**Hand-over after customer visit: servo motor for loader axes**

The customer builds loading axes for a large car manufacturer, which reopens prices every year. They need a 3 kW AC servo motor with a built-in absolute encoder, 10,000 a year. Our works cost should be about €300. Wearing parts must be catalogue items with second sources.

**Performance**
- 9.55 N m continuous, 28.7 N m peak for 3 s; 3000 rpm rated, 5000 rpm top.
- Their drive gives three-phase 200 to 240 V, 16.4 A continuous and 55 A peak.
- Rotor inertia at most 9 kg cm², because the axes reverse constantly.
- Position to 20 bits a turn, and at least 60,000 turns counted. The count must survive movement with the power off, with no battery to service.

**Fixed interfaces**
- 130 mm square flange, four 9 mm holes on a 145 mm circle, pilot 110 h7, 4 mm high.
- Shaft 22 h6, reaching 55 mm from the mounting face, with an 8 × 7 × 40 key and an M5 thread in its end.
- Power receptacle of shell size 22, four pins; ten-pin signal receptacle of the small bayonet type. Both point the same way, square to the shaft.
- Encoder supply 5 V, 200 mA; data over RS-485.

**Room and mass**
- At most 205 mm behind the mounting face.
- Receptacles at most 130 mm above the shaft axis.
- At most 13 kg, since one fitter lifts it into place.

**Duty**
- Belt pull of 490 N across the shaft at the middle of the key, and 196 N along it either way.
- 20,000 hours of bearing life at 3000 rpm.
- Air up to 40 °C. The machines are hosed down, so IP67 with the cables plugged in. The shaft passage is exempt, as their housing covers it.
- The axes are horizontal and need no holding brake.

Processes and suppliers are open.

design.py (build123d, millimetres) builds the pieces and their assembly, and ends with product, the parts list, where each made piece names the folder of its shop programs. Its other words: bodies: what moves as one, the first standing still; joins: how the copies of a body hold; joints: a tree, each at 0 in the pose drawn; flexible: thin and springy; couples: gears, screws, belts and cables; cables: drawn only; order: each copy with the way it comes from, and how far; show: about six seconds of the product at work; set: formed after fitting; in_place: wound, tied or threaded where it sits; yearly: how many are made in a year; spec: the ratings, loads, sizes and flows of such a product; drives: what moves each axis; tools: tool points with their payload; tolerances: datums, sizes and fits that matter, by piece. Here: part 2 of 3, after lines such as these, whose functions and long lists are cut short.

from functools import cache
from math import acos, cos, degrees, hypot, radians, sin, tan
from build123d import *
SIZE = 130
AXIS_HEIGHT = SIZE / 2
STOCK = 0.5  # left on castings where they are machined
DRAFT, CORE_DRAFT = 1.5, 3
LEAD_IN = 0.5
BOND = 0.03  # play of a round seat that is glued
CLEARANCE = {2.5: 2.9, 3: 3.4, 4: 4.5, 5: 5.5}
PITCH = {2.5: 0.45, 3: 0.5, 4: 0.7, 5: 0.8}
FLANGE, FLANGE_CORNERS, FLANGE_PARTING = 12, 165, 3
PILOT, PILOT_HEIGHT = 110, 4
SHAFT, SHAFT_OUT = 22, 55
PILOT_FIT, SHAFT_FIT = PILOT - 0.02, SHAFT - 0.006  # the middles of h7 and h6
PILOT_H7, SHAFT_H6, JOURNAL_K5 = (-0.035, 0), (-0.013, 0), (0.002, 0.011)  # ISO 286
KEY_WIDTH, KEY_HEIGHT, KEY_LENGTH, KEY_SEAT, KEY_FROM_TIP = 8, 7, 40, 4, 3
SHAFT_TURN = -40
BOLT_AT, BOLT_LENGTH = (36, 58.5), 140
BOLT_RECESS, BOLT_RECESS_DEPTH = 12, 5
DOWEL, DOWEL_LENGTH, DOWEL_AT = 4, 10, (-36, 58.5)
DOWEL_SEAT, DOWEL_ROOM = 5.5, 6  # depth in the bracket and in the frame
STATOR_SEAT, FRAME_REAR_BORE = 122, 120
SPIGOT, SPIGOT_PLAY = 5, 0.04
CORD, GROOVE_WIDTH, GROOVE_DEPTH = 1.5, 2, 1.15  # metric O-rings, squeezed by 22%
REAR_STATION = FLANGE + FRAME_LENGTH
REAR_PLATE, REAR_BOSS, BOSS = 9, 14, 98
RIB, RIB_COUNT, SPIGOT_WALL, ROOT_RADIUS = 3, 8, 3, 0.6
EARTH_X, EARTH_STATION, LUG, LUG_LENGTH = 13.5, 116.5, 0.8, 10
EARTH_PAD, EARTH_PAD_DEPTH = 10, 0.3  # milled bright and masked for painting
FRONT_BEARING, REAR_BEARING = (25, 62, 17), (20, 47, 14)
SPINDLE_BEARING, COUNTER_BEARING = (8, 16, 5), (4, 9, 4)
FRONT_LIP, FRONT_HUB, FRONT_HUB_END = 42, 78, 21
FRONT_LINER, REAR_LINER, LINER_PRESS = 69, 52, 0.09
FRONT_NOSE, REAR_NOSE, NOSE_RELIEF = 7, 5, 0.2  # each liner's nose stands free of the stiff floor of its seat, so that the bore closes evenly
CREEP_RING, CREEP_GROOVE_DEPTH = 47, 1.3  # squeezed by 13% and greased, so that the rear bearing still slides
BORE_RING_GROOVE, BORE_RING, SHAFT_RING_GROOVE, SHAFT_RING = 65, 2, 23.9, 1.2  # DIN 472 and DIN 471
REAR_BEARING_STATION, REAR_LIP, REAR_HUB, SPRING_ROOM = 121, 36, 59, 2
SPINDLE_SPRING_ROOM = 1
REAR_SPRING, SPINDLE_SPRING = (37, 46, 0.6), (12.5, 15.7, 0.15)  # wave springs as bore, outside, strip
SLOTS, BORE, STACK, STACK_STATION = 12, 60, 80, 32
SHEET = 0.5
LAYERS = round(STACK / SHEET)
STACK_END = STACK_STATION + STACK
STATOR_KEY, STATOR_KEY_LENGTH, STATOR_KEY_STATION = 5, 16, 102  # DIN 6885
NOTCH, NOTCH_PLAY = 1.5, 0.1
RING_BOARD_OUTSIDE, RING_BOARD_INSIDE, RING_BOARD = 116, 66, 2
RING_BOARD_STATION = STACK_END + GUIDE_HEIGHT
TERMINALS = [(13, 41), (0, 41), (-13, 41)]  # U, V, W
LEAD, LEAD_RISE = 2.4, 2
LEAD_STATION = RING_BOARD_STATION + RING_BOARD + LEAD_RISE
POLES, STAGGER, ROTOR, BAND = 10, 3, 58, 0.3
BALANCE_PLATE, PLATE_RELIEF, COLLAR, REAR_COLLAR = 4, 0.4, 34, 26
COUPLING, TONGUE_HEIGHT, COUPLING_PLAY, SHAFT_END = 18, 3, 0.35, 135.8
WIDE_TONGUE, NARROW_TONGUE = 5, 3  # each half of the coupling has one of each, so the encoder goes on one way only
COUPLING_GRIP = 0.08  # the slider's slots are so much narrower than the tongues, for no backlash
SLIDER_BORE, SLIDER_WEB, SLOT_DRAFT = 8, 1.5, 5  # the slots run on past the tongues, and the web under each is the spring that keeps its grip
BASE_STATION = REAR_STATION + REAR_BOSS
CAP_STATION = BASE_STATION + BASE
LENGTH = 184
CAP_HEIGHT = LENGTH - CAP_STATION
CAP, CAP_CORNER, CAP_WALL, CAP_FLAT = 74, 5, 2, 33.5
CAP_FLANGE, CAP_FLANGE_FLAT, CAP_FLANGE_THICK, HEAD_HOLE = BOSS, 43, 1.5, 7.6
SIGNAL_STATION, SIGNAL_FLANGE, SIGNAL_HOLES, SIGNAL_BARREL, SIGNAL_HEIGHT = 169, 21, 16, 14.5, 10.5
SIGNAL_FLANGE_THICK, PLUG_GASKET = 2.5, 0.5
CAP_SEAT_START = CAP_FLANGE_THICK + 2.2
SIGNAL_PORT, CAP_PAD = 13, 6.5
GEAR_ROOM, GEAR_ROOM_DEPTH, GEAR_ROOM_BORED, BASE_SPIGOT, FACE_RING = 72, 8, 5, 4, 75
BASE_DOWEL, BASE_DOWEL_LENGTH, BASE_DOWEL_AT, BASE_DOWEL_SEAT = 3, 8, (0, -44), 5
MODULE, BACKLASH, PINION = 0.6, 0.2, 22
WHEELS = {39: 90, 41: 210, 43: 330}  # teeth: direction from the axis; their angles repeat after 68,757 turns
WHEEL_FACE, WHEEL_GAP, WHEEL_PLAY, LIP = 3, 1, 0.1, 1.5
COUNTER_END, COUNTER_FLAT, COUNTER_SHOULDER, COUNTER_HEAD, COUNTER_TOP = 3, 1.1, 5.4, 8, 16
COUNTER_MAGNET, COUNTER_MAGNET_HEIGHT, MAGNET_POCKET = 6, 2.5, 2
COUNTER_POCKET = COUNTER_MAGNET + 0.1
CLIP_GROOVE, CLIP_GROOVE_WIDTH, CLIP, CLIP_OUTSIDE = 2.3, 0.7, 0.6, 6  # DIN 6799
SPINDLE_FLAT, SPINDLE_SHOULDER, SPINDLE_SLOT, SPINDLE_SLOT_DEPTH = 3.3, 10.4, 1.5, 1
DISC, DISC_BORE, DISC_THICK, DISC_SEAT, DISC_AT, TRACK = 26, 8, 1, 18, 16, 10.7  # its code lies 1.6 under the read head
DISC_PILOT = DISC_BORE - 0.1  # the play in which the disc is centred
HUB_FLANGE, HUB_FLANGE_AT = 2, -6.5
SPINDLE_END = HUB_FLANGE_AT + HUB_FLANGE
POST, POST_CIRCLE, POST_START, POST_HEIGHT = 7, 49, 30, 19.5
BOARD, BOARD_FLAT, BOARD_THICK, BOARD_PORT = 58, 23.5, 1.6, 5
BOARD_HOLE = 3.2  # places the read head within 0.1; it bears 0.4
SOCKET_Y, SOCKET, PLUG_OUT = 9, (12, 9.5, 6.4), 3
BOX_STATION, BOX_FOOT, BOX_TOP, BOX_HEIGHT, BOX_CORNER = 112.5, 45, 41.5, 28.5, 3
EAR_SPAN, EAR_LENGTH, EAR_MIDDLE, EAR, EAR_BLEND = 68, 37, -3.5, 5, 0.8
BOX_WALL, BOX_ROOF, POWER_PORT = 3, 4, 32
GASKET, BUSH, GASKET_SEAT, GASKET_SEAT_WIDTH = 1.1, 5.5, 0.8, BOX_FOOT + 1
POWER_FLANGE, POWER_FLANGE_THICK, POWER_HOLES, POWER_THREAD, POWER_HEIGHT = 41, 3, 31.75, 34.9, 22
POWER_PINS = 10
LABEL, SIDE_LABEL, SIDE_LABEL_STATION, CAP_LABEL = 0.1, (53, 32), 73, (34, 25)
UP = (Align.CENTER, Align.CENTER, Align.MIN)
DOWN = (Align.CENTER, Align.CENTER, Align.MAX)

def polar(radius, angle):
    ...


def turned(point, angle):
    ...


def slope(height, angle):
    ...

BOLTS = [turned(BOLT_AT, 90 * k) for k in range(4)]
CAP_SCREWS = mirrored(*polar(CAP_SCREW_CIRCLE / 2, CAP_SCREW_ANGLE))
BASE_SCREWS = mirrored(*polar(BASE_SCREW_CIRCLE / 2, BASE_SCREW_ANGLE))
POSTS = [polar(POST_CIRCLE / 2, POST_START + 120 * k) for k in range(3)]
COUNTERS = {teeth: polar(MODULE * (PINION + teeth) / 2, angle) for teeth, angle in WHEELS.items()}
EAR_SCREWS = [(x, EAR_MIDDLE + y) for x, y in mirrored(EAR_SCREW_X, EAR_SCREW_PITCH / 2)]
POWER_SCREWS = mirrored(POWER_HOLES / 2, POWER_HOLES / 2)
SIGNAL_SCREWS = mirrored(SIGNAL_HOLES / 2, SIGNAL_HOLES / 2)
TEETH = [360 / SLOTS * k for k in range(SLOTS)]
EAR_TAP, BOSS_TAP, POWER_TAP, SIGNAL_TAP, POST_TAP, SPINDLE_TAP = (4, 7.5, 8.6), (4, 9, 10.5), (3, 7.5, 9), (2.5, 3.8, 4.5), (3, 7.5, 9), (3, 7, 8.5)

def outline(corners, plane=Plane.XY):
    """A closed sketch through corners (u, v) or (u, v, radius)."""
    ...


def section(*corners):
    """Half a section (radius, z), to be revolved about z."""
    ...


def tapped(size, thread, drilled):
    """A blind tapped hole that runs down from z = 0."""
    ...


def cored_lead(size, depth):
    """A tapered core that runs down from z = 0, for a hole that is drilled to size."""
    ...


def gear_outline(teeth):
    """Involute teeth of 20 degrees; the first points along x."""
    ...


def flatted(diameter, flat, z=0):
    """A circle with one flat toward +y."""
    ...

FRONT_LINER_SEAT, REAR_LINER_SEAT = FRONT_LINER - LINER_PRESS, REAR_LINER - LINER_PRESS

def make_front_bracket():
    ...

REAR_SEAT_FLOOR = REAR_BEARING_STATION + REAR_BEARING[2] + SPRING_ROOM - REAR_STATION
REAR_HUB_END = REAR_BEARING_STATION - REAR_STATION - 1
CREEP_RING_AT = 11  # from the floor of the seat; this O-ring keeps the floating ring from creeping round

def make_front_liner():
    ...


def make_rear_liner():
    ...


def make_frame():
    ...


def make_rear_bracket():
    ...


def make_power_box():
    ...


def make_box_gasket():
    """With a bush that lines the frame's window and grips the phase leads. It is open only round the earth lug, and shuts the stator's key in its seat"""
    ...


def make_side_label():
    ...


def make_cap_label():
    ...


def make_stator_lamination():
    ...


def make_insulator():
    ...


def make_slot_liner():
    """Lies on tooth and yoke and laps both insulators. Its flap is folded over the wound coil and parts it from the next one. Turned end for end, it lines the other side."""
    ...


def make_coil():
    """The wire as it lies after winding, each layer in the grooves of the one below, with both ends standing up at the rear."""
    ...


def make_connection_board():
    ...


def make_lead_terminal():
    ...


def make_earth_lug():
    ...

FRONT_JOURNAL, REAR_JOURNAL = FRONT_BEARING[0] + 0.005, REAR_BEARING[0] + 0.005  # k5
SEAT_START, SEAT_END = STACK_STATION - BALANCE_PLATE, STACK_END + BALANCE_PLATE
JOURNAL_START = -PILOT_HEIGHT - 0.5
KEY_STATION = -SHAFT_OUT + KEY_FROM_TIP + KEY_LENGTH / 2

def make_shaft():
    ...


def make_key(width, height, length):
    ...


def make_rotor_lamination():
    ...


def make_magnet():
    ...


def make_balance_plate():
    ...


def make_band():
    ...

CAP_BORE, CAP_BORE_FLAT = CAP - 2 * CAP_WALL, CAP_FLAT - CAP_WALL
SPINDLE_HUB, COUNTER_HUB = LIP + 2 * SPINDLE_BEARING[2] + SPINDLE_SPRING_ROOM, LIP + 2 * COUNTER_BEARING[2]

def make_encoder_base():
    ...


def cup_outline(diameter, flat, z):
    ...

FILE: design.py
@cache
def cap_room():
    """The inside of the cap, with a pad for the receptacle's screws"""
    with BuildPart() as room:
        extrude(flatted(CAP_BORE, CAP_BORE_FLAT, -STOCK), amount=CAP_HEIGHT - CAP_WALL + STOCK, taper=2)
        with BuildSketch(Plane.XY.offset(CAP_HEIGHT)):
            with Locations((0, CAP_FLAT - CAP_PAD - 0.5)):
                RectangleRounded(SIGNAL_FLANGE + 3, 2 * CAP_PAD, 2, align=(Align.CENTER, Align.MIN))
        extrude(amount=CAP_SEAT_START - CAP_HEIGHT, taper=2, mode=Mode.SUBTRACT)
        fillet(room.faces().sort_by(Axis.Z)[-1].edges().filter_by(GeomType.CIRCLE).sort_by(SortBy.LENGTH)[-1], 2.5)
    return room.part


SIGNAL_PAD = Plane((0, CAP_FLAT, SIGNAL_STATION - CAP_STATION), x_dir=(1, 0, 0), z_dir=(0, 1, 0))


def port_core():
    """The side core for the port of the signal receptacle"""
    with BuildPart() as core:
        with Locations(SIGNAL_PAD.offset(2)):
            add(cored_lead(SIGNAL_PORT, CAP_PAD + 4))
    return core.part


@cache
def cast_encoder_cap():
    with BuildPart() as cap:
        extrude(flatted(CAP_FLANGE, CAP_FLANGE_FLAT, -STOCK), amount=CAP_FLANGE_THICK + STOCK, taper=CORE_DRAFT)
        extrude(cup_outline(CAP, CAP_FLAT + STOCK + 0.2, CAP_FLANGE_THICK), amount=CAP_HEIGHT - CAP_FLANGE_THICK, taper=1)
        fillet(cap.faces().sort_by(Axis.Z)[-1].edges(), CAP_CORNER)
        fillet(cap.faces().filter_by(Plane.XY).sort_by(Axis.Z)[1].inner_wires()[0].edges(), 2)
        add([cap_room(), port_core()], mode=Mode.SUBTRACT)
    return cap.part


def make_encoder_cap():
    with BuildPart() as cap:
        add(cast_encoder_cap())
        split(bisect_by=Plane.XY, keep=Keep.TOP)
        with Locations(*CAP_SCREWS):
            Hole(CLEARANCE[4] / 2)
        with Locations(*BASE_SCREWS):
            Hole(HEAD_HOLE / 2)
        # Seat and port of the signal receptacle
        with Locations((0, CAP_FLAT, CAP_SEAT_START)):
            Box(CAP, 3, CAP_HEIGHT, align=(Align.CENTER, Align.MIN, Align.MIN), mode=Mode.SUBTRACT)
        with Locations(SIGNAL_PAD):
            Hole(SIGNAL_PORT / 2, 12)
        with Locations(*[SIGNAL_PAD * Pos(x, y) for x, y in SIGNAL_SCREWS]):
            add(tapped(*SIGNAL_TAP), mode=Mode.SUBTRACT)
    return cap.part


SPINDLE_JOURNAL, COUNTER_JOURNAL = SPINDLE_BEARING[0] - BOND, COUNTER_BEARING[0] - BOND
SPINDLE_PROFILE = [
    (SPINDLE_JOURNAL / 2 - 0.3, SPINDLE_END), (SPINDLE_JOURNAL / 2, SPINDLE_END + 0.3), (SPINDLE_JOURNAL / 2, SPINDLE_HUB),
    (SPINDLE_SHOULDER / 2, SPINDLE_HUB), (SPINDLE_SHOULDER / 2, DISC_AT - 2), (DISC_SEAT / 2, DISC_AT - 2), (DISC_SEAT / 2, DISC_AT),
    (DISC_PILOT / 2, DISC_AT), (DISC_PILOT / 2, DISC_AT + DISC_THICK), (DISC_PILOT / 2 - 0.3, DISC_AT + DISC_THICK + 0.3),
]
SPINDLE_TOP = SPINDLE_PROFILE[-1][1]
WHEEL_BOTTOM = -WHEEL_GAP - WHEEL_FACE
CLIP_AT = WHEEL_BOTTOM - 0.1 - CLIP_GROOVE_WIDTH
COUNTER_TIP = CLIP_AT - 1.2
COUNTER_PROFILE = [
    (COUNTER_END / 2 - 0.3, COUNTER_TIP), (COUNTER_END / 2, COUNTER_TIP + 0.3), (COUNTER_END / 2, LIP + 0.2),
    (COUNTER_JOURNAL / 2 - 0.3, LIP + 0.2), (COUNTER_JOURNAL / 2, LIP + 0.5), (COUNTER_JOURNAL / 2, COUNTER_HUB),
    (COUNTER_SHOULDER / 2, COUNTER_HUB), (COUNTER_SHOULDER / 2, COUNTER_TOP - 4), (COUNTER_HEAD / 2, COUNTER_TOP - 4), (COUNTER_HEAD / 2, COUNTER_TOP),
]
FLAT_END = -0.5


def make_spindle():
    with BuildPart() as spindle:
        revolve(section((0, SPINDLE_END), *SPINDLE_PROFILE, (0, SPINDLE_TOP)), Axis.Z)
        with Locations((0, SPINDLE_FLAT, FLAT_END)):
            Box(10, 5, 10, align=(Align.CENTER, Align.MIN, Align.MAX), mode=Mode.SUBTRACT)
        with Locations(Location((0, 0, SPINDLE_END), (180, 0, 0))):
            add(tapped(*SPINDLE_TAP), mode=Mode.SUBTRACT)
        # A screwdriver in this slot turns the spindle until the coupling meets
        with Locations((0, 0, SPINDLE_TOP)):
            Box(DISC_BORE, SPINDLE_SLOT, SPINDLE_SLOT_DEPTH, align=DOWN, mode=Mode.SUBTRACT)
    return spindle.part


def make_counter_shaft():
    with BuildPart() as shaft:
        revolve(section((0, COUNTER_TIP), *COUNTER_PROFILE, (0, COUNTER_TOP)), Axis.Z)
        add(Pos(Z=CLIP_AT) * make_washer(CLIP_GROOVE, CLIP_OUTSIDE, CLIP_GROOVE_WIDTH), mode=Mode.SUBTRACT)
        with Locations((0, COUNTER_FLAT, FLAT_END)):
            Box(10, 5, 10, align=(Align.CENTER, Align.MIN, Align.MAX), mode=Mode.SUBTRACT)
        with Locations((0, 0, COUNTER_TOP)):
            Hole(COUNTER_POCKET / 2, MAGNET_POCKET)
    return shaft.part


def make_wheel(teeth):
    bore, rim = COUNTER_END + WHEEL_PLAY, MODULE * (teeth / 2 - 1.25) - 1.5
    with BuildPart() as wheel:
        extrude(Pos(Z=WHEEL_BOTTOM) * gear_outline(teeth), amount=WHEEL_FACE)
        revolve(section((COUNTER_SHOULDER / 2 + 0.1, -WHEEL_GAP), (COUNTER_SHOULDER / 2 + 0.4, -WHEEL_GAP - 1.4, ROOT_RADIUS), (rim - 0.3, -WHEEL_GAP - 1.4, ROOT_RADIUS), (rim, -WHEEL_GAP)), Axis.Z, mode=Mode.SUBTRACT)
        with Locations((0, 0, -WHEEL_GAP)):
            Cone(COUNTER_SHOULDER / 2 + 0.1, COUNTER_SHOULDER / 2, WHEEL_GAP + LIP, align=UP)
        extrude(flatted(bore, COUNTER_FLAT + WHEEL_PLAY / 2, WHEEL_BOTTOM), amount=WHEEL_FACE, mode=Mode.SUBTRACT)
        with Locations((0, 0, -WHEEL_GAP)):
            Cylinder(bore / 2, WHEEL_GAP + LIP, align=UP, mode=Mode.SUBTRACT)
        with Locations((0, 0, LIP)):
            Cone(bore / 2, bore / 2 + 0.3, 0.3, align=DOWN, mode=Mode.SUBTRACT)
    return wheel.part


def make_wheel_39():
    return make_wheel(39)


def make_wheel_41():
    return make_wheel(41)


def make_wheel_43():
    return make_wheel(43)


def make_pinion_hub():
    """The encoder's half of the Oldham coupling, with the pinion of the turn counter"""
    root, bore = SPINDLE_END, SPINDLE_JOURNAL + 0.1
    with BuildPart() as hub:
        with Locations((0, 0, HUB_FLANGE_AT)):
            Cylinder(COUPLING / 2, HUB_FLANGE, align=UP)
        extrude(Pos(Z=root) * gear_outline(PINION), amount=WHEEL_FACE)
        with Locations((0, 0, root + WHEEL_FACE)):
            Cone(SPINDLE_SHOULDER / 2 + 0.1, SPINDLE_SHOULDER / 2, LIP - root - WHEEL_FACE, align=UP)
        with BuildSketch(Plane.XY.offset(HUB_FLANGE_AT)):
            for y, width in ((6, WIDE_TONGUE), (-6, NARROW_TONGUE)):
                with Locations((0, y)):
                    RectangleRounded(width, 5, 0.6)
        extrude(amount=-TONGUE_HEIGHT)
        with Locations((0, 0, root)):
            Cylinder(bore / 2, LIP - root, align=UP, mode=Mode.SUBTRACT)
        with Locations((0, SPINDLE_FLAT + 0.08, root)):
            Box(5, 1, WHEEL_FACE, align=(Align.CENTER, Align.MIN, Align.MIN))
        Hole(CLEARANCE[3] / 2)
    return hub.part


SLIDER = BASE_STATION + HUB_FLANGE_AT - SHAFT_END - 2 * COUPLING_PLAY


def slider_slots(upper):
    """The wide and the narrow slot in one face of the slider"""
    depth, plane = SLIDER - SLIDER_WEB, Plane((0, 0, SLIDER), x_dir=(1, 0, 0), z_dir=(0, 1, 0)) if upper else Plane.YZ
    with BuildPart() as slots:
        for side, width in ((1, WIDE_TONGUE), (-1, NARROW_TONGUE)):
            half = (width - COUPLING_GRIP) / 2
            flank = [(half + LEAD_IN, 0), (half, LEAD_IN), (half, TONGUE_HEIGHT), (half - slope(depth - TONGUE_HEIGHT, SLOT_DRAFT), depth, ROOT_RADIUS)]
            extrude(outline(flank + [(-u, *rest) for u, *rest in reversed(flank)], plane), amount=COUPLING, dir=plane.z_dir * side)
    return slots.part


def make_slider():
    bore = SLIDER_BORE / 2
    with BuildPart() as slider:
        with Locations((0, 0, SLIDER / 2)):
            Cone(COUPLING / 2, COUPLING / 2 - 0.1, SLIDER / 2, align=UP)
            Cone(COUPLING / 2 - 0.1, COUPLING / 2, SLIDER / 2, align=DOWN)
            Cone(bore, bore + 0.1, SLIDER / 2, align=UP, mode=Mode.SUBTRACT)
            Cone(bore + 0.1, bore, SLIDER / 2, align=DOWN, mode=Mode.SUBTRACT)
        # Both faces are slotted alike, so it is the same either way up
        for upper in (False, True):
            add(slider_slots(upper), mode=Mode.SUBTRACT)
    return slider.part


def make_code_disc():
    with BuildPart() as disc:
        with BuildSketch():
            Circle(DISC / 2)
            Circle(DISC_BORE / 2, mode=Mode.SUBTRACT)
        extrude(amount=DISC_THICK)
    return disc.part


def make_counter_magnet():
    with BuildPart() as magnet:
        Cylinder(COUNTER_MAGNET / 2, COUNTER_MAGNET_HEIGHT, align=UP)
        chamfer(magnet.edges().filter_by(GeomType.CIRCLE), 0.15)
    return magnet.part


def make_encoder_board():
    """Its parts face the disc"""
    with BuildPart() as board:
        extrude(flatted(BOARD, BOARD_FLAT), amount=BOARD_THICK)
        with Locations(*POSTS):
            Hole(BOARD_HOLE / 2)
        Hole(BOARD_PORT / 2)  # for the screwdriver that turns the spindle
    return board.part


def make_encoder_socket():
    """Molex DuraClik, four ways, side entry; its mouth and key slot face -y"""
    width, depth, height = SOCKET
    with BuildPart() as socket:
        Box(width, depth, height, align=UP)
        with Locations((0, -3, 0.6)):
            Box(width - 2, depth, height - 1.4, align=UP, mode=Mode.SUBTRACT)
            Box(4.2, depth - 2, height, align=UP, mode=Mode.SUBTRACT)
    return socket.part


def make_encoder_plug():
    width, depth, height = SOCKET
    with BuildPart() as plug:
        with Locations((0, -depth / 2 - PLUG_OUT, 0.6)):
            Box(width - 1.96, depth + PLUG_OUT - 3, height - 1.4, align=(Align.CENTER, Align.MIN, Align.MIN))
            Box(4, depth + PLUG_OUT - 4, height - 0.6, align=(Align.CENTER, Align.MIN, Align.MIN))
    return plug.part


# ---------------------------------------------------------------- receptacles, built upright on their seats
POWER_INSERT, POWER_REAR, POWER_FLOOR = 28, 7, 6
SIGNAL_INSERT, SIGNAL_REAR, SIGNAL_FLOOR = 10.5, 5.5, 4
# Insert 22-22: seen from the mating side, pins A, B, C and D follow clockwise from the key
POWER_CONTACTS = [turned((POWER_PINS / 2, POWER_PINS / 2), -90 * k) for k in range(4)]
SIGNAL_CONTACTS = [(2.2 * (k - (count - 1) / 2), 2.2 * row) for row, count in ((-1, 3), (0, 4), (1, 3)) for k in range(count)]


def receptacle_flange(size, corner, screws, hole, port=0):
    with BuildSketch() as sketch:
        RectangleRounded(size, size, corner)
        with Locations(*screws):
            Circle(hole / 2, mode=Mode.SUBTRACT)
        if port:
            Circle(port / 2, mode=Mode.SUBTRACT)
    return sketch.sketch


def bayonet_ramp(radius, z, rise, sweep_angle, width):
    """The metal that one ramp takes out of a barrel."""
    with BuildPart() as ramp:
        with BuildLine():
            Helix(rise * 360 / sweep_angle, rise, radius, center=(0, 0, z))
        sweep(section((radius - 0.5, z), (radius + 0.3, z), (radius + 0.3, z + width), (radius - 0.5, z + width)), is_frenet=True)
    return ramp.part


def make_power_shell():
    crest, neck, mouth, pitch, first, ridges = POWER_THREAD / 2, 16.7, 16.4, 25.4 / 18, 6.8, 5
    # The coupling thread is drawn as rings
    thread = [point for k in range(ridges) for point in ((neck, first + pitch * k), (crest, first + pitch * (k + 0.4)), (crest, first + pitch * (k + 0.6)))]
    above = first + pitch * ridges
    with BuildPart() as shell:
        extrude(receptacle_flange(POWER_FLANGE, 4, POWER_SCREWS, CLEARANCE[3]), amount=POWER_FLANGE_THICK)
        revolve(section(
            (0, -POWER_REAR), (15.3, -POWER_REAR), (15.8, 0.5 - POWER_REAR), (15.8, POWER_FLANGE_THICK), (crest + 1, POWER_FLANGE_THICK),
            (crest, POWER_FLANGE_THICK, 0.8), (crest, first - 0.4 * pitch), *thread, (mouth, above),
            (mouth, POWER_HEIGHT - 0.4), (mouth - 0.4, POWER_HEIGHT), (0, POWER_HEIGHT),
        ), Axis.Z)
        Hole(POWER_INSERT / 2)
        with Locations((0, 0, POWER_FLOOR)):
            Cylinder(15.2, POWER_HEIGHT, align=UP, mode=Mode.SUBTRACT)
        # Polarising key and three bayonet ramps
        with Locations((0, 14.6, POWER_FLOOR)):
            Box(2.2, 1.8, POWER_HEIGHT - POWER_FLOOR - 2, align=UP)
        with PolarLocations(0, 3, start_angle=25):
            add(bayonet_ramp(mouth, above + 0.3, POWER_HEIGHT - above + 0.5, 112, 3.5), mode=Mode.SUBTRACT)
    return shell.part


def make_insert(diameter, rear, floor, contacts, contact):
    with BuildPart() as insert:
        with BuildSketch(Plane.XY.offset(-rear)):
            Circle(diameter / 2 - BOND / 2)
            with Locations(*contacts):
                Circle(contact / 2 + BOND / 2, mode=Mode.SUBTRACT)
        extrude(amount=rear + floor)
    return insert.part


def make_power_insert():
    return make_insert(POWER_INSERT, POWER_REAR, POWER_FLOOR, POWER_CONTACTS, 4.6)


def make_power_pin():
    cup = -POWER_REAR - 4
    with BuildPart() as pin:
        revolve(section((0, cup + 3.5), (LEAD / 2, cup + 3.5), (LEAD / 2, cup), (2.3, cup), (2.3, POWER_FLOOR), (1.8, POWER_FLOOR), (1.8, 17, 1.5), (0, 17)), Axis.Z)
    return pin.part


def make_power_gasket():
    with BuildPart() as gasket:
        extrude(receptacle_flange(POWER_FLANGE, 4, POWER_SCREWS, CLEARANCE[3], POWER_PORT), amount=PLUG_GASKET + 0.1)
    return gasket.part


def make_signal_shell():
    barrel = SIGNAL_BARREL / 2
    with BuildPart() as shell:
        extrude(receptacle_flange(SIGNAL_FLANGE, 2, SIGNAL_SCREWS, CLEARANCE[2.5]), amount=SIGNAL_FLANGE_THICK)
        revolve(section((0, -SIGNAL_REAR), (6, -SIGNAL_REAR), (6.3, 0.3 - SIGNAL_REAR), (6.3, 1), (barrel, 1), (barrel, SIGNAL_HEIGHT - 0.3), (barrel - 0.3, SIGNAL_HEIGHT), (0, SIGNAL_HEIGHT)), Axis.Z)
        Hole(SIGNAL_INSERT / 2)
        with Locations((0, 0, SIGNAL_FLOOR)):
            Cylinder(6, SIGNAL_HEIGHT, align=UP, mode=Mode.SUBTRACT)
        with Locations((0, 5.8, SIGNAL_FLOOR)):
            Box(1.4, 1, SIGNAL_HEIGHT - SIGNAL_FLOOR - 1, align=UP)
        with PolarLocations(0, 2, start_angle=110):
            add(bayonet_ramp(barrel, SIGNAL_FLOOR + 0.5, SIGNAL_HEIGHT - SIGNAL_FLOOR, 80, 2), mode=Mode.SUBTRACT)
    return shell.part


def make_signal_insert():
    return make_insert(SIGNAL_INSERT, SIGNAL_REAR, SIGNAL_FLOOR, SIGNAL_CONTACTS, 0.8)


def make_signal_pin():
    with BuildPart() as pin:
        revolve(section((0, -SIGNAL_REAR - 1), (0.4, -SIGNAL_REAR - 1), (0.4, SIGNAL_HEIGHT - 2.2), (0.15, SIGNAL_HEIGHT - 1.8), (0, SIGNAL_HEIGHT - 1.8)), Axis.Z)
    return pin.part


def make_signal_gasket():
    with BuildPart() as gasket:
        extrude(receptacle_flange(SIGNAL_FLANGE, 2, SIGNAL_SCREWS, CLEARANCE[2.5], SIGNAL_PORT), amount=PLUG_GASKET + 0.1)
    return gasket.part


# ---------------------------------------------------------------- standard parts
def make_bearing_ring(sizes, outer):  # balls and cage are left out
    bore, outside, width = sizes
    split_at = (bore + 0.32 * (outside - bore)) / 2
    inner, rim = (split_at + (0.3 if bore > 10 else 0.15), outside / 2) if outer else (bore / 2, split_at)
    with BuildPart() as ring:
        revolve(section((inner, 0), (rim, 0), (rim, width), (inner, width)), Axis.Z)
        chamfer(ring.edges().filter_by(GeomType.CIRCLE).group_by(SortBy.RADIUS)[-1 if outer else 0], 0.3 if outer else 0.15)
        if outer and bore > 10:  # the seals lie a little below the faces
            with Locations((0, 0, 0), (0, 0, width)):
                Cylinder(rim - 0.14 * (outside - bore), 0.8, mode=Mode.SUBTRACT)
    return ring.part


def make_cap_screw(size, length):
    head, key = {4: (7, 3), 5: (8.5, 4)}[size]
    with BuildPart() as screw:
        revolve(section((0, -length), (0.38 * size, -length), (size / 2, 0.12 * size - length), (size / 2, 0), (head / 2, 0), (head / 2, 0.9 * size), (head / 2 - 0.08 * size, size), (0, size)), Axis.Z)
        with BuildSketch(Plane.XY.offset(size)):
            RegularPolygon(key / 2, 6, major_radius=False)
        extrude(amount=-0.55 * size, mode=Mode.SUBTRACT)
    return screw.part


def make_pan_screw(size, length):
    head, height = {2.5: (5, 2.1), 3: (5.6, 2.4), 4: (8, 3.1)}[size]
    with BuildPart() as screw:
        revolve(section((0, -length), (0.38 * size, -length), (size / 2, 0.12 * size - length), (size / 2, 0), (head / 2, 0), (head / 2, height, 0.55 * height), (0, height)), Axis.Z)
        with BuildSketch(Plane.XY.offset(height)):
            Rectangle(0.55 * head, 0.13 * head)
            Rectangle(0.13 * head, 0.55 * head)
        extrude(amount=-0.6 * height, mode=Mode.SUBTRACT)
    return screw.part


def make_washer(bore, outside, thickness, slit=0):
    with BuildPart() as washer:
        with BuildSketch():
            Circle(outside / 2)
            Circle(bore / 2, mode=Mode.SUBTRACT)
            if slit:
                Rectangle(outside, slit, align=(Align.MIN, Align.CENTER), mode=Mode.SUBTRACT)
        extrude(amount=thickness)
    return washer.part


def make_dowel(size, length):
    with BuildPart() as dowel:
        Cylinder(size / 2, length, align=UP)
        chamfer(dowel.edges().filter_by(GeomType.CIRCLE), size / 10)
    return dowel.part


def make_o_ring(bore):
    with BuildPart() as ring:
        Torus((bore + CORD) / 2, CORD / 2)
    return ring.part


def make_retaining_ring(groove, thickness, back, eye, way):
    """way 1: on a shaft, way -1: in a bore; back is its width opposite the gap."""
    radius = groove / 2
    eyes = [polar(radius + way * 0.6 * eye, 90 + side * degrees(0.7 * eye / radius)) for side in (-1, 1)]
    with BuildPart() as ring:
        with BuildSketch():
            with Locations((0, -way * back / 4)):
                edge = Circle(radius + way * 0.75 * back, mode=Mode.PRIVATE)
            seat = Circle(radius, mode=Mode.PRIVATE)
            add(edge - seat if way > 0 else seat - edge)
            with Locations(*eyes):
                Circle(eye / 2)
                Circle(1, mode=Mode.SUBTRACT)
            Rectangle(0.3 * eye, groove, align=(Align.CENTER, Align.MIN), mode=Mode.SUBTRACT)
        extrude(amount=thickness)
    return ring.part


def make_e_clip():
    """Its mouth faces the flat of the shaft."""
    with BuildPart() as clip:
        with BuildSketch():
            Circle(CLIP_OUTSIDE / 2)
            Circle(CLIP_GROOVE / 2, mode=Mode.SUBTRACT)
            Polygon((0.97, 0), (0.97, 0.9), (2, 3.2), (-2, 3.2), (-0.97, 0.9), (-0.97, 0), align=None, mode=Mode.SUBTRACT)
        extrude(amount=CLIP)
    return clip.part


def make_wave_spring(bore, outside, strip, room):
    """Three waves, drawn a little higher than its room."""
    wave = lambda angle: (room - strip) / 2 + (1.1 * room - strip) / 2 * cos(radians(3 * angle))
    with BuildPart() as spring:
        rims = [Edge.make_spline([Vector(*polar(d / 2, a), wave(a)) for a in range(0, 360, 10)], periodic=True) for d in (bore, outside)]
        add(Solid.extrude(Face.make_surface_from_curves(*rims), (0, 0, strip)))
    return spring.part


# ---------------------------------------------------------------- places
MOTOR = Location((0, 0, AXIS_HEIGHT), (90, 0, 0))
FLIP = Rot(180, 0, 0)
SPRING_WASHER, TOOTHED_WASHER, POWER_WASHER = (5.1, 9.2, 1.2), (4.3, 8, 1), (3.2, 6, 0.6)  # as tightened, without teeth
BOLT_SEAT = REAR_STATION + REAR_PLATE - BOLT_RECESS_DEPTH
CAP_SEAT = CAP_STATION + CAP_FLANGE_THICK
BOARD_BACK = BASE_STATION + POST_HEIGHT + BOARD_THICK
BOX_SEAT = Pos(0, -BOX_STATION, SIZE)
POWER_SEAT = BOX_SEAT * Pos(Z=BOX_HEIGHT + PLUG_GASKET)
SIGNAL_SEAT = Pos(0, -SIGNAL_STATION, AXIS_HEIGHT + CAP_FLAT + PLUG_GASKET)
EARTH_SEAT = Pos(EARTH_X, -EARTH_STATION, SIZE - EARTH_PAD_DEPTH) * Rot(Z=90)
SPINDLE_BEARINGS = [BASE_STATION + LIP, BASE_STATION + SPINDLE_HUB - SPINDLE_BEARING[2]]


def at(station, xy=(0, 0), turn=0):
    return MOTOR * Pos(*xy, station) * Rot(Z=turn)


def on_rotor(station, turn=0):
    return at(station, turn=SHAFT_TURN + turn)


def counter_turn(teeth):
    """So far a wheel is turned for its gaps to meet the pinion's teeth."""
    return WHEELS[teeth] + 180 + ((WHEELS[teeth] - SHAFT_TURN) * PINION / 360 + 0.5) * 360 / teeth


def on_counter(teeth, height):
    return at(BASE_STATION + height, COUNTERS[teeth], counter_turn(teeth))


if __name__ == "__main__":
    stator_lamination, rotor_lamination, magnet = make_stator_lamination(), make_rotor_lamination(), make_magnet()
    insulator, slot_liner, coil, balance_plate = make_insulator(), make_slot_liner(), make_coil(), make_balance_plate()
    counter_shaft, counter_magnet, terminal = make_counter_shaft(), make_counter_magnet(), make_lead_terminal()
    spindle_inner, spindle_outer = (make_bearing_ring(SPINDLE_BEARING, outer) for outer in (False, True))
    counter_inner, counter_outer = (make_bearing_ring(COUNTER_BEARING, outer) for outer in (False, True))
    power_pin, signal_pin, dowel, face_ring = make_power_pin(), make_signal_pin(), make_dowel(DOWEL, DOWEL_LENGTH), make_o_ring(FACE_RING)
    tie_bolt, short_screw = make_cap_screw(5, BOLT_LENGTH), make_cap_screw(4, 12)
    power_screw, signal_screw, board_screw = make_pan_screw(3, 10), make_pan_screw(2.5, 6), make_pan_screw(3, 8)
    bolt_washer, toothed_washer = make_washer(*SPRING_WASHER, 0.4), make_washer(*TOOTHED_WASHER)
    power_washer, wheel_clip = make_washer(*POWER_WASHER), make_e_clip()
    middle = STACK_STATION + STACK / 2
    assembly = Compound(children=[
        at(0) * make_front_bracket(),  # Front bracket-1
        at(FLANGE) * make_frame(),  # Frame-1
        at(REAR_STATION) * make_rear_bracket(),  # Rear bracket-1
        at(0) * make_front_liner(),  # Front liner-1
        at(REAR_STATION + REAR_SEAT_FLOOR) * FLIP * make_rear_liner(),  # Rear liner-1
        at(FLANGE + SPIGOT / 2) * make_o_ring(STATOR_SEAT - 2.5),  # Front seal-1
        at(REAR_STATION - SPIGOT / 2) * make_o_ring(FRAME_REAR_BORE - 2.5),  # Rear seal-1
        *[at(z, DOWEL_AT) * dowel for z in (FLANGE - DOWEL_SEAT, REAR_STATION + DOWEL_SEAT - DOWEL_LENGTH)],  # Frame dowel
        *[at(BOLT_SEAT, xy) * bolt_washer for xy in BOLTS],  # Bolt washer
        *[at(BOLT_SEAT + SPRING_WASHER[2], xy) * tie_bolt for xy in BOLTS],  # Tie bolt
        *[at(middle, turn=a) * side * Pos(Z=STACK / 2) * insulator for a in TEETH for side in (FLIP, Rot())],  # Insulator
        *[at(middle, turn=a) * side * slot_liner for a in TEETH for side in (FLIP, Rot())],  # Slot liner
        *[at(middle, turn=a) * coil for a in TEETH],  # Coil
        at(RING_BOARD_STATION) * make_connection_board(),  # Connection board-1
        *[at(RING_BOARD_STATION + RING_BOARD, xy) * terminal for xy in TERMINALS],  # Lead terminal
        on_rotor(0) * make_shaft(),  # Shaft-1
        on_rotor(KEY_STATION) * Pos(SHAFT / 2 - KEY_SEAT, 0) * Rot(0, 90, 0) * make_key(KEY_WIDTH, KEY_HEIGHT, KEY_LENGTH),  # Key-1
        *[on_rotor(z) * balance_plate for z in (SEAT_START, STACK_END)],  # Balance plate
        *[on_rotor(z, way * STAGGER / 2 + 360 / POLES * k) * magnet for z, way in ((STACK_STATION, -1), (middle, 1)) for k in range(POLES)],  # Magnet
        on_rotor(STACK_STATION - BALANCE_PLATE / 2) * make_band(),  # Rotor band-1
        at(0) * make_bearing_ring(FRONT_BEARING, False),  # Front bearing inner ring-1
        at(0) * make_bearing_ring(FRONT_BEARING, True),  # Front bearing outer ring-1
        at(FRONT_BEARING[2]) * make_retaining_ring(BORE_RING_GROOVE, BORE_RING, 5.5, 7, -1),  # Bore ring-1
        on_rotor(-SHAFT_RING) * make_retaining_ring(SHAFT_RING_GROOVE, SHAFT_RING, 3, 4.2, 1),  # Shaft ring-1
        at(REAR_BEARING_STATION) * make_bearing_ring(REAR_BEARING, False),  # Rear bearing inner ring-1
        at(REAR_BEARING_STATION) * make_bearing_ring(REAR_BEARING, True),  # Rear bearing outer ring-1
        at(REAR_BEARING_STATION + REAR_BEARING[2]) * make_wave_spring(*REAR_SPRING, SPRING_ROOM),  # Wave spring-1
        at(REAR_STATION + REAR_SEAT_FLOOR - CREEP_RING_AT) * make_o_ring(CREEP_RING + CREEP_GROOVE_DEPTH - CORD),  # Creep ring-1
        at(STATOR_KEY_STATION, turn=90) * Pos(STATOR_SEAT / 2 - NOTCH + NOTCH_PLAY, 0) * Rot(0, 90, 0) * make_key(STATOR_KEY, STATOR_KEY, STATOR_KEY_LENGTH),  # Stator key-1
        EARTH_SEAT * make_earth_lug(),  # Earth lug-1
        EARTH_SEAT * Pos(Z=LUG) * toothed_washer,  # Earth washer-1
        EARTH_SEAT * Pos(Z=LUG + TOOTHED_WASHER[2]) * make_pan_screw(4, 8),  # Earth screw-1
        BOX_SEAT * Pos(Z=(GASKET_SEAT - GASKET) / 2) * make_box_gasket(),  # Box gasket-1

        BOX_SEAT * make_power_box(),  # Power box-1
        *[BOX_SEAT * Pos(x, y, EAR) * toothed_washer for x, y in EAR_SCREWS],  # Box washer
        *[BOX_SEAT * Pos(x, y, EAR + TOOTHED_WASHER[2]) * short_screw for x, y in EAR_SCREWS],  # Box screw
        POWER_SEAT * Pos(Z=-PLUG_GASKET - 0.05) * make_power_gasket(),  # Power gasket-1
        POWER_SEAT * make_power_shell(),  # Power receptacle-1
        POWER_SEAT * make_power_insert(),  # Power insert-1
        *[POWER_SEAT * Pos(x, y) * power_pin for x, y in POWER_CONTACTS],  # Power pin
        *[POWER_SEAT * Pos(x, y, POWER_FLANGE_THICK) * power_washer for x, y in POWER_SCREWS],  # Power washer
        *[POWER_SEAT * Pos(x, y, POWER_FLANGE_THICK + POWER_WASHER[2]) * power_screw for x, y in POWER_SCREWS],  # Power screw
        on_rotor(SHAFT_END + COUPLING_PLAY) * make_slider(),  # Coupling slider-1
        at(BASE_STATION) * make_encoder_base(),  # Encoder base-1
        at(BASE_STATION - BASE_DOWEL_SEAT, BASE_DOWEL_AT) * make_dowel(BASE_DOWEL, BASE_DOWEL_LENGTH),  # Base dowel-1
        *[at(z - GROOVE_DEPTH / 2) * face_ring for z in (BASE_STATION, CAP_STATION)],  # Encoder seal
        *[at(CAP_STATION, xy) * short_screw for xy in BASE_SCREWS],  # Base screw
        on_rotor(BASE_STATION) * make_spindle(),  # Spindle-1
        on_rotor(BASE_STATION) * make_pinion_hub(),  # Pinion hub-1
        on_rotor(BASE_STATION + HUB_FLANGE_AT) * FLIP * board_screw,  # Hub screw-1
        on_rotor(BASE_STATION + DISC_AT) * make_code_disc(),  # Code disc-1
        *[at(z) * spindle_inner for z in SPINDLE_BEARINGS],  # Spindle bearing inner ring
        *[at(z) * spindle_outer for z in SPINDLE_BEARINGS],  # Spindle bearing outer ring
        at(SPINDLE_BEARINGS[0] + SPINDLE_BEARING[2]) * make_wave_spring(*SPINDLE_SPRING, SPINDLE_SPRING_ROOM),  # Spindle spring-1
        *[on_counter(teeth, 0) * counter_shaft for teeth in WHEELS],  # Counter shaft
        *[on_counter(teeth, COUNTER_TOP - MAGNET_POCKET) * counter_magnet for teeth in WHEELS],  # Counter magnet
        *[on_counter(teeth, LIP + COUNTER_BEARING[2] * k) * counter_inner for teeth in WHEELS for k in (0, 1)],  # Counter bearing inner ring
        *[on_counter(teeth, LIP + COUNTER_BEARING[2] * k) * counter_outer for teeth in WHEELS for k in (0, 1)],  # Counter bearing outer ring
        *[on_counter(teeth, CLIP_AT) * wheel_clip for teeth in WHEELS],  # Wheel clip
        on_counter(39, 0) * make_wheel_39(),  # Wheel 39-1
        on_counter(41, 0) * make_wheel_41(),  # Wheel 41-1
        on_counter(43, 0) * make_wheel_43(),  # Wheel 43-1
        at(BOARD_BACK) * Rot(0, 180, 0) * make_encoder_board(),  # Encoder board-1
        *[at(BOARD_BACK, xy) * board_screw for xy in POSTS],  # Board screw
        at(BOARD_BACK, (0, SOCKET_Y)) * make_encoder_socket(),  # Encoder socket-1
        at(BOARD_BACK, (0, SOCKET_Y)) * make_encoder_plug(),  # Encoder plug-1
        at(CAP_STATION) * make_encoder_cap(),  # Encoder cap-1
        *[at(CAP_SEAT, xy) * short_screw for xy in CAP_SCREWS],  # Cap screw
        SIGNAL_SEAT * Pos(Z=-PLUG_GASKET - 0.05) * make_signal_gasket(),  # Signal gasket-1
        SIGNAL_SEAT * make_signal_shell(),  # Signal receptacle-1
        SIGNAL_SEAT * make_signal_insert(),  # Signal insert-1
        *[SIGNAL_SEAT * Pos(x, y) * signal_pin for x, y in SIGNAL_CONTACTS],  # Signal pin
        *[SIGNAL_SEAT * Pos(x, y, SIGNAL_FLANGE_THICK) * signal_screw for x, y in SIGNAL_SCREWS],  # Signal screw
        at(SIDE_LABEL_STATION, (SIZE / 2, 0)) * Rot(0, 90, 0) * make_side_label(),  # Side label-1
        at(LENGTH) * make_cap_label(),  # Cap label-1
        *[on_rotor(STACK_STATION + SHEET * k) * (Pos(Z=SHEET) * FLIP if k < LAYERS / 2 else Rot()) * rotor_lamination for k in range(LAYERS)],  # Rotor lamination
        *[at(STACK_STATION + SHEET * k, turn=a) * stator_lamination for a in TEETH for k in range(LAYERS)],  # Stator lamination
    ])


# ---------------------------------------------------------------- product
def copies(name, count, first=1):
    return [f"{name}-{k}" for k in range(first, first + count)]


def spot(x, y, station):
    """A point of the motor in the product's frame."""
    return [x, -station, AXIS_HEIGHT + y]


def way(x, y, rearward):
    length = hypot(x, y, rearward)
    return [x / length, -rearward / length, y / length]


FRONT, REAR, TOP = way(0, 0, -1), way(0, 0, 1), way(0, 1, 0)


def put(names, side=None, travel=30):
    names = [names] if isinstance(names, str) else names
    return {"put": names, "from": side, "travel": travel} if side else {"put": names}


def bearing(name, k=1):
    return [f"{name} bearing inner ring-{k}", f"{name} bearing outer ring-{k}"]


def segment(k):
    """The die locks the sheets of one tooth into a pack, which is insulated and wound by itself; the flaps are folded over last."""
    stack, across = copies("Stator lamination", LAYERS, k * LAYERS + 1), polar(1, TEETH[k] + 90)
    return {"group": f"segment {k + 1}", "steps": [
        put(stack[0]), *[put(name, REAR, 5) for name in stack[1:]],
        put(f"Insulator-{2 * k + 1}", FRONT, 10), put(f"Insulator-{2 * k + 2}", REAR, 10),
        put(f"Slot liner-{2 * k + 1}", way(-across[0], -across[1], 0), 20), put(f"Slot liner-{2 * k + 2}", way(*across, 0), 20),
        {"put": [f"Coil-{k + 1}"], "in_place": "wound"},
    ]}


def rotor_pack(k):
    """The die locks the sheets of one row into a pack."""
    sheets = copies("Rotor lamination", LAYERS // 2, k * LAYERS // 2 + 1)
    return {"group": f"rotor pack {k + 1}", "steps": [put(sheets[0]), *[put(name, REAR, 5) for name in sheets[1:]]]}


def with_washers(screw, washer, side, travel):
    """Each washer goes on its screw first."""
    groups = [{"group": f"{screw} {k}".lower(), "steps": [put(f"{screw}-{k}"), put(f"{washer}-{k}", [-v for v in side], travel)]} for k in range(1, 5)]
    return [*groups, *[put("@" + group["group"], side, travel) for group in groups]]


def lead(finish, diameter, *points):
    return {"d": diameter, "finish": finish, "through": [["stator", spot(*place), way(*heading)] for place, heading in points]}


def through_box(start, loop, cup):
    """A power lead's points from its start, once round the box, to its solder cup."""
    places = [start, *[(x, SIZE / 2 + height, BOX_STATION - y) for x, y, height in loop], cup]
    headings = [[b - a for a, b in zip(before, after)] for before, after in zip(places, places[2:])]
    return list(zip(places[1:], [*headings, (0, 1, 0)]))


def made(folder, material, finish):
    return {"folder": folder, "material": material, "finish": finish}


def rings(name, bought, grams=(None, None)):
    return {f"{name} bearing {ring} ring": {"bought": bought, **({"material": "bearing steel 100Cr6", "finish": "steel", "grams": g} if g else {})} for ring, g in zip(("inner", "outer"), grams)}


def held(diameter, z, size):
    return {"at": [diameter / 2, 0, z], "size": size}


def held_to(diameter, z, nominal, limits):
    """A round face that is drawn within an ISO band on its nominal size."""
    return held(diameter, z, [round(nominal + limit - diameter, 3) for limit in limits])


def black_screw(size):
    return {"bought": size, "finish": "blackened steel"}


BLACK, IRON = "#1d1b19 paint", "electrical steel M400-50A"
POWER_RECEPTACLE = "box-mount receptacle JL10-2E22-22PE, 4 pins, 500 V 46 A"
SIGNAL_RECEPTACLE = "box-mount receptacle JN2AS10ML2, 10 pins, 3 A"
CUP_HEIGHT = SIZE / 2 + BOX_HEIGHT + PLUG_GASKET - POWER_REAR - 4
CUPS = [(x, CUP_HEIGHT, BOX_STATION - y) for x, y in POWER_CONTACTS]
# The loops of U, V, W and earth in the box: x and y from its middle, height over the frame. Each is over 90 long, and reaches 55 out of the port.
LOOPS = [
    [(12, -7, 11.5), (1.5, 11.5, 8.5), (-10, 13, 5.5), (-16.5, 5, 5), (-13, -4, 5), (-3, -5.5, 5.5), (4, 1, 9.5)],
    [(6, -8.5, 13.5), (10, 5, 15), (5, 15, 12.5), (-6.5, 16.5, 10), (-12.5, 8.5, 7.5), (-8.5, -1, 7), (1.5, -4.5, 10.5)],
    [(-4, -15, 13.5), (8.5, -8.5, 18), (13.5, 2.5, 19.5), (8.5, 13, 20), (0, 15.5, 14.5), (-5, 9.5, 9), (-5.5, -0.5, 10)],
    [(5.5, 15.5, 2.5), (-7, 9.5, 2.5), (-4, -7.5, 2.5), (7, -13, 5), (15.5, -5.5, 6.5), (12.5, 5, 6), (1, 8, 7.5)],
]
LUG_END = (EARTH_X, SIZE / 2 - EARTH_PAD_DEPTH + LEAD_RISE, EARTH_STATION - LUG_LENGTH)
SIGNAL_TAILS = CAP_FLAT + PLUG_GASKET - SIGNAL_REAR - 1
# Each pair ends between two pins of its own, the outer ones of the rear and the middle row: 5 V and 0 V on the left, data A and B on the right
PAIR_ENDS = [[(a + b) / 2 for a, b in zip(SIGNAL_CONTACTS[rear], SIGNAL_CONTACTS[middle])] for rear, middle in ((0, 3), (2, 6))]
MAGNETS, ROTOR_STACK = copies("Magnet", 2 * POLES), copies("Rotor lamination", LAYERS)

product = {
    "name": "AC servo motor, 3 kW, 130 flange",
    "yearly": 10000,
    "pieces": {
        "Front bracket": made("front_bracket", "aluminium A380", BLACK),
        "Frame": made("frame", "aluminium 6063-T6", BLACK),
        "Rear bracket": made("rear_bracket", "aluminium A380", BLACK),
        "Power box": made("power_box", "aluminium A380", BLACK),
        "Encoder cap": made("encoder_cap", "aluminium A380", BLACK),
        "Encoder base": made("encoder_base", "aluminium A380", "aluminium"),
        "Front liner": made("front_liner", "steel C45", "steel"),
        "Rear liner": made("rear_liner", "steel C45", "steel"),
        "Shaft": made("shaft", "steel C45", "steel"),
        "Stator lamination": made("stator_lamination", IRON, "steel"),
        "Rotor lamination": made("rotor_lamination", IRON, "steel"),
        "Insulator": made("insulator", "PPS-GF40", "#e4dcc0 plastic"),
        # The film is faced with aramid paper (NMN, class F)
        "Slot liner": {**made("slot_liner", "PET", "#efeadb plastic"), "set": True},
        "Connection board": made("connection_board", "FR4", "green plastic"),
        "Balance plate": made("balance_plate", "sintered stainless steel", "stainless steel"),
        # Slider and counter wheels run as hot as the shaft's end: a heat-stabilised grade, greased at assembly
        "Coupling slider": made("coupling_slider", "PA6-GF30", "black plastic"),
        "Pinion hub": made("pinion_hub", "stainless steel 316", "stainless steel"),
        "Spindle": made("spindle", "stainless steel 303", "stainless steel"),
        "Counter shaft": made("counter_shaft", "stainless steel 303", "stainless steel"),
        **{f"Wheel {teeth}": made(f"wheel_{teeth}", "PA6-GF30", "white plastic") for teeth in WHEELS},
        "Encoder board": made("encoder_board", "FR4", "green plastic"),
        "Box gasket": made("box_gasket", "rubber NBR", "black rubber"),
        "Side label": made("side_label", "PET", "#f2eee0 plastic"),
        "Cap label": made("cap_label", "PET", "#f2eee0 plastic"),
        "Coil": {"bought": "enamelled copper wire 2.0 mm, class 200, 19 turns", "material": "copper", "finish": "copper", "grams": 120},
        "Magnet": {"bought": "sintered NdFeB magnet N42SH, loaf 13.6 x 4 x 40", "finish": "nickel", "grams": 13.2},
        "Rotor band": {"bought": "glass-fibre banding tape with resin, 0.3 mm", "finish": "#d9d2a4 plastic", "grams": 8},
        "Key": {"bought": "parallel key DIN 6885 A 8x7x40", "material": "steel C45", "finish": "steel", "grams": 17},
        "Stator key": {"bought": "parallel key DIN 6885 A 5x5x16", "material": "steel C45", "finish": "steel", "grams": 2.9},
        **rings("Front", "BEARING 6305-2RS C3, 25 x 62 x 17", (75, 160)),
        **rings("Rear", "BEARING 6204"),
        **rings("Spindle", "BEARING 688"),
        **rings("Counter", "BEARING 684"),
        "Bore ring": {"bought": "circlip DIN 472 62x2", "material": "spring steel", "finish": "blackened steel", "grams": 12, "flexible": True},
        "Shaft ring": {"bought": "circlip DIN 471 25x1.2", "material": "spring steel", "finish": "blackened steel", "grams": 2, "flexible": True},
        "Wave spring": {"bought": "wave spring washer 37 x 46 x 0.6 for a 47 bearing, 3.5 free, 180 N at 2", "material": "spring steel", "finish": "blackened steel", "grams": 2.8, "flexible": True},
        "Spindle spring": {"bought": "wave spring washer 12.5 x 15.7 x 0.15 for a 16 bearing, 1.5 free, 10 N at 1", "material": "spring steel", "finish": "blackened steel", "grams": 0.08, "flexible": True},
        "Front seal": {"bought": "ORING 119.5x1.5", "material": "rubber NBR"},
        "Rear seal": {"bought": "ORING 117.5x1.5", "material": "rubber NBR"},
        "Encoder seal": {"bought": "ORING 75x1.5", "material": "rubber NBR"},
        "Creep ring": {"bought": "ORING 47x1.5", "material": "rubber NBR"},
        "Frame dowel": {"bought": "ISO2338 4x10"},
        "Base dowel": {"bought": "ISO2338 3x8"},
        "Wheel clip": {"bought": "DIN6799 2.3"},
        "Tie bolt": {
            "bought": "long socket cap screw DIN 912 M5x140, 12.9", "material": "alloy steel 42CrMo4", "finish": "blackened steel", "grams": 23,
            "threads": [{"male": True, "d": 5, "pitch": PITCH[5], "from": [0, 0, 22 - BOLT_LENGTH], "to": [0, 0, -BOLT_LENGTH]}],
        },
        # Screws without a lock washer are set with thread-locking fluid
        "Box screw": black_screw("ISO4762 M4x12"),
        "Base screw": black_screw("ISO4762 M4x12"),
        "Cap screw": black_screw("ISO4762 M4x12"),
        "Power screw": black_screw("ISO7045 M3x10"),
        "Signal screw": black_screw("ISO7045 M2.5x6"),
        # Their teeth lock the screws and cut through the paint, which earths the box and the receptacle's shell
        "Power washer": {"bought": "serrated lock washer DIN 6798 A3.2", "material": "spring steel", "finish": "blackened steel", "grams": 0.06},
        "Box washer": {"bought": "serrated lock washer DIN 6798 A4.3", "material": "spring steel", "finish": "blackened steel", "grams": 0.14},
        "Earth screw": {"bought": "ISO7045 M4x8"},
        "Earth washer": {"bought": "serrated lock washer DIN 6798 A4.3", "material": "spring steel", "finish": "zinc steel", "grams": 0.14},
        "Board screw": {"bought": "ISO7045 M3x8"},
        "Hub screw": {"bought": "ISO7045 M3x8"},
        "Bolt washer": {"bought": "lock washer DIN 127 M5", "material": "spring steel", "finish": "blackened steel", "grams": 0.4},
        "Lead terminal": {"bought": "board-in crimp terminal for 2.5 mm2, 30 A", "material": "brass C260", "finish": "tin", "grams": 1},
        "Earth lug": {"bought": "ring terminal M4 for 2.5 mm2", "material": "copper", "finish": "tin", "grams": 0.7},
        "Power receptacle": {"bought": POWER_RECEPTACLE, "material": "zinc", "finish": "#2b2820 paint", "grams": 50},
        "Power insert": {"bought": POWER_RECEPTACLE, "material": "PBT-GF30 V0", "finish": "black plastic", "grams": 11},
        "Power pin": {"bought": POWER_RECEPTACLE, "material": "brass C360", "finish": "silver", "grams": 3},
        "Power gasket": {"bought": "flange gasket for shell size 22, 0.6 thick", "material": "rubber NBR", "finish": "black rubber", "grams": 0.6},
        "Signal receptacle": {"bought": SIGNAL_RECEPTACLE, "material": "zinc", "finish": "#3a372e paint", "grams": 10},
        "Signal insert": {"bought": SIGNAL_RECEPTACLE, "material": "PBT-GF30 V0", "finish": "black plastic", "grams": 1.2},
        "Signal pin": {"bought": SIGNAL_RECEPTACLE, "material": "brass C360", "finish": "gold", "grams": 0.07},
        "Signal gasket": {"bought": "flange gasket for JN2, 0.6 thick", "material": "rubber NBR", "finish": "black rubber", "grams": 0.2},
        "Code disc": {"bought": "reflective glass code disc 26 x 8 x 1 for iC-PZ2656, 256 lines and absolute track, code within 0.03 of the bore", "material": "glass", "finish": "chrome", "grams": 1.2},
        "Counter magnet": {"bought": "MAGNET 6x2.5"},  # magnetised across its diameter
        "Encoder socket": {"bought": "Molex DuraClik 502352-0400 socket, 4 ways, 3 A, 125 C", "material": "PA6-GF30", "finish": "#e8e2cc plastic", "grams": 0.7},
        "Encoder plug": {"bought": "Molex DuraClik ISL 560123-0400 plug, 4 ways, keyed, 125 C", "material": "PBT-GF30", "finish": "white plastic", "grams": 0.5},
    },
    "bodies": {
        "stator": ["Frame-1"],
        "rotor": [
            "Shaft-1", "Key-1", "Shaft ring-1", "Rotor band-1", *copies("Balance plate", 2), *ROTOR_STACK, *MAGNETS, bearing("Front")[0], bearing("Rear")[0],
            "Coupling slider-1", "Pinion hub-1", "Hub screw-1", "Spindle-1", "Code disc-1", *copies("Spindle bearing inner ring", 2),
        ],
        **{
            f"counter {teeth}": [f"Counter shaft-{k + 1}", f"Counter magnet-{k + 1}", f"Wheel {teeth}-1", f"Wheel clip-{k + 1}", *copies("Counter bearing inner ring", 2, 2 * k + 1)]
            for k, teeth in enumerate(WHEELS)
        },
    },
    "joins": [
        # The die presses the pegs of each lamination into the pits of the next
        *[[f"Stator lamination-{k}", f"Stator lamination-{k + 1}", "press"] for k in range(1, SLOTS * LAYERS) if k % LAYERS],
        *[[f"Rotor lamination-{k}", f"Rotor lamination-{k + 1}", "press"] for k in range(1, LAYERS) if k != LAYERS / 2],
        *[[f"Stator lamination-{LAYERS * (k + 1)}", "Frame-1", "glue"] for k in range(SLOTS)],
        *[[f"Coil-{k // 2 + 1}", f"Insulator-{k + 1}", "tie"] for k in range(2 * SLOTS)],
        # The varnish that the wound stator is dipped in bonds the coils to their liners; it is not drawn
        *[[f"Coil-{k // 2 + 1}", f"Slot liner-{k + 1}", "glue"] for k in range(2 * SLOTS)],
        *[[name, "Connection board-1", "solder"] for name in copies("Coil", SLOTS) + copies("Lead terminal", 3)],
        *[[name, "Shaft-1", "press"] for name in [*ROTOR_STACK, *copies("Balance plate", 2), "Key-1", bearing("Front")[0], bearing("Rear")[0]]],
        *[[name, f"Balance plate-{k // POLES + 1}", "glue"] for k, name in enumerate(MAGNETS)],
        *[["Rotor band-1", name, "tie"] for name in MAGNETS],
        *[["Rotor band-1", name, "glue"] for name in copies("Balance plate", 2)],
        ["Front liner-1", "Front bracket-1", "press"],
        ["Rear liner-1", "Rear bracket-1", "press"],
        [bearing("Front")[1], "Front liner-1", "glue"],  # a slip fit with retaining compound
        # The rear bearing slides in its liner, and only the O-ring's friction keeps it from turning
        [bearing("Rear")[1], "Creep ring-1", "press"],
        ["Bore ring-1", "Front liner-1", "snap"],
        ["Shaft ring-1", "Shaft-1", "snap"],
        ["Frame dowel-1", "Front bracket-1", "press"],
        ["Frame dowel-2", "Rear bracket-1", "press"],
        ["Base dowel-1", "Rear bracket-1", "press"],
        ["Stator key-1", "Frame-1", "press"],
        *[[ring, seat, "glue"] for k in (1, 2) for ring, seat in zip(bearing("Spindle", k), ("Spindle-1", "Encoder base-1"))],
        *[[ring, seat, "glue"] for k in range(1, 7) for ring, seat in zip(bearing("Counter", k), (f"Counter shaft-{(k + 1) // 2}", "Encoder base-1"))],
        *[[f"Wheel clip-{k}", f"Counter shaft-{k}", "snap"] for k in (1, 2, 3)],
        # The flat drives each wheel and the clip holds it; epoxy for 150 C fills the play, since a press would split the glass-filled hub
        *[[f"Wheel {teeth}-1", f"Counter shaft-{k + 1}", "glue"] for k, teeth in enumerate(WHEELS)],
        *[[f"Counter magnet-{k}", f"Counter shaft-{k}", "glue"] for k in (1, 2, 3)],
        ["Code disc-1", "Spindle-1", "glue"],
        ["Encoder socket-1", "Encoder board-1", "solder"],
        ["Encoder plug-1", "Encoder socket-1", "press"],  # its latch and contacts hold it
        *[[name, f"{kind} insert-1", "glue"] for kind, pins in (("Power", 4), ("Signal", 10)) for name in [f"{kind} receptacle-1", *copies(f"{kind} pin", pins)]],
        ["Side label-1", "Frame-1", "glue"],
        ["Cap label-1", "Encoder cap-1", "glue"],
    ],
    "tolerances": {
        # The liners and their seats are held about the drawn sizes, so that the liners stay tight in the warm aluminium
        "Front liner": {"features": [held(FRONT_LINER, 2 * FRONT_NOSE, "js7")]},
        "Rear liner": {"features": [held(REAR_LINER, 2 * REAR_NOSE, "js7")]},
        "Rear bracket": {"features": [held(REAR_LINER_SEAT, REAR_HUB_END / 2, "JS7")]},
        # Pilot h7, shaft end h6, bearing journals k5
        "Front bracket": {"features": [held(FRONT_LINER_SEAT, FRONT_HUB_END / 2, "JS7"), held_to(PILOT_FIT, -PILOT_HEIGHT / 2, PILOT, PILOT_H7)]},
        "Shaft": {"features": [
            held_to(SHAFT_FIT, 2 * JOURNAL_START, SHAFT, SHAFT_H6),
            held_to(FRONT_JOURNAL, FRONT_BEARING[2] / 2, FRONT_BEARING[0], JOURNAL_K5),
            held_to(REAR_JOURNAL, REAR_BEARING_STATION + REAR_BEARING[2] / 2, REAR_BEARING[0], JOURNAL_K5),
        ]},
    },
    "joints": [
        {"name": "shaft", "type": "hinge", "on": "stator", "moves": "rotor", "at": spot(0, 0, 0), "axis": FRONT},
        *[{"name": f"counter {teeth}", "type": "hinge", "on": "stator", "moves": f"counter {teeth}", "at": spot(*xy, BASE_STATION), "axis": FRONT} for teeth, xy in COUNTERS.items()],
    ],
    "couples": [{"follows": f"counter {teeth}", "drive": "shaft", "ratio": -PINION / teeth, "between": [f"Wheel {teeth}-1", "Pinion hub-1"]} for teeth in WHEELS],
    "drives": [{"joint": "shaft", "by": ["Coil-1", "Magnet-1"], "rated": 9.55, "peak": 28.7, "speed": 30000, "brake": False}],
    "tools": [{"on": "Shaft-1", "at": spot(0, 0, KEY_STATION), "payload_kg": 50}],
    # The drive in its cabinet feeds both rails. It has the fuses and the overload trip, and its safe-torque-off input is the stop circuit. There is no brake or fan.
    # Power: three phases, 200 to 240 V, 16.4 A rated, 55 A for 3 s, which warms a lead by 7 K. Pins A, B, C -> 2.5 mm2 FEP leads U, V, W -> connection board -> coils in star.
    # Earth: pin D -> 2.5 mm2 lead -> lug and earth screw on the bare pad of the frame -> screws with serrated washers -> box -> receptacle's shell.
    # Encoder: 5 V, 0.2 A. Signal receptacle -> supply pair -> plug -> read head, and regulator for controller, transceiver, three angle sensors and temperature sensor.
    # Position: controller -> RS-485 transceiver -> plug -> data pair -> signal receptacle.
    "cables": [
        *[
            lead(f"{colour} plastic", LEAD, ((x, y + 3, LEAD_STATION), (0, 1, 0)), (bush := (x, SIZE / 2 + GASKET, LEAD_STATION), (0, 1, 0)), *through_box(bush, loop, cup))
            for (x, y), colour, loop, cup in zip(TERMINALS, ("red", "white", "blue"), LOOPS, CUPS)
        ],
        lead("green plastic", LEAD, (LUG_END, (0, 0, -1)), *through_box(LUG_END, LOOPS[3], CUPS[3])),
        # Each pair makes a loop, so that the cap can be held aside while the plug goes in
        *[
            lead(
                f"{colour} plastic", 1.8,
                ((x, SIGNAL_TAILS, SIGNAL_STATION - y), (0, -1, 0.7)), ((side * 12, 16, BOARD_BACK + 6), (side, -0.5, 0)), ((side * 22, 0, BOARD_BACK + 6), (0, -1, 0)),
                ((side * 12, -12, BOARD_BACK + 4.5), (-side, 0, -0.1)), ((side * 2, SOCKET_Y - SOCKET[1] / 2 - PLUG_OUT, BOARD_BACK + SOCKET[2] / 2), (0, 1, 0)),
            )
            for (x, y), side, colour in zip(PAIR_ENDS, (-1, 1), ("red", "blue"))
        ],
    ],
    "order": [
        *[segment(k) for k in range(SLOTS)],
        # Each segment slides on with its groove on the dovetail of the one before
        {"group": "wound stator", "steps": [
            put("@segment 1"), *[put(f"@segment {k + 1}", REAR, 115) for k in range(1, SLOTS)],
            put("Connection board-1", REAR, 10), put(copies("Lead terminal", 3), REAR, 10),
        ]},
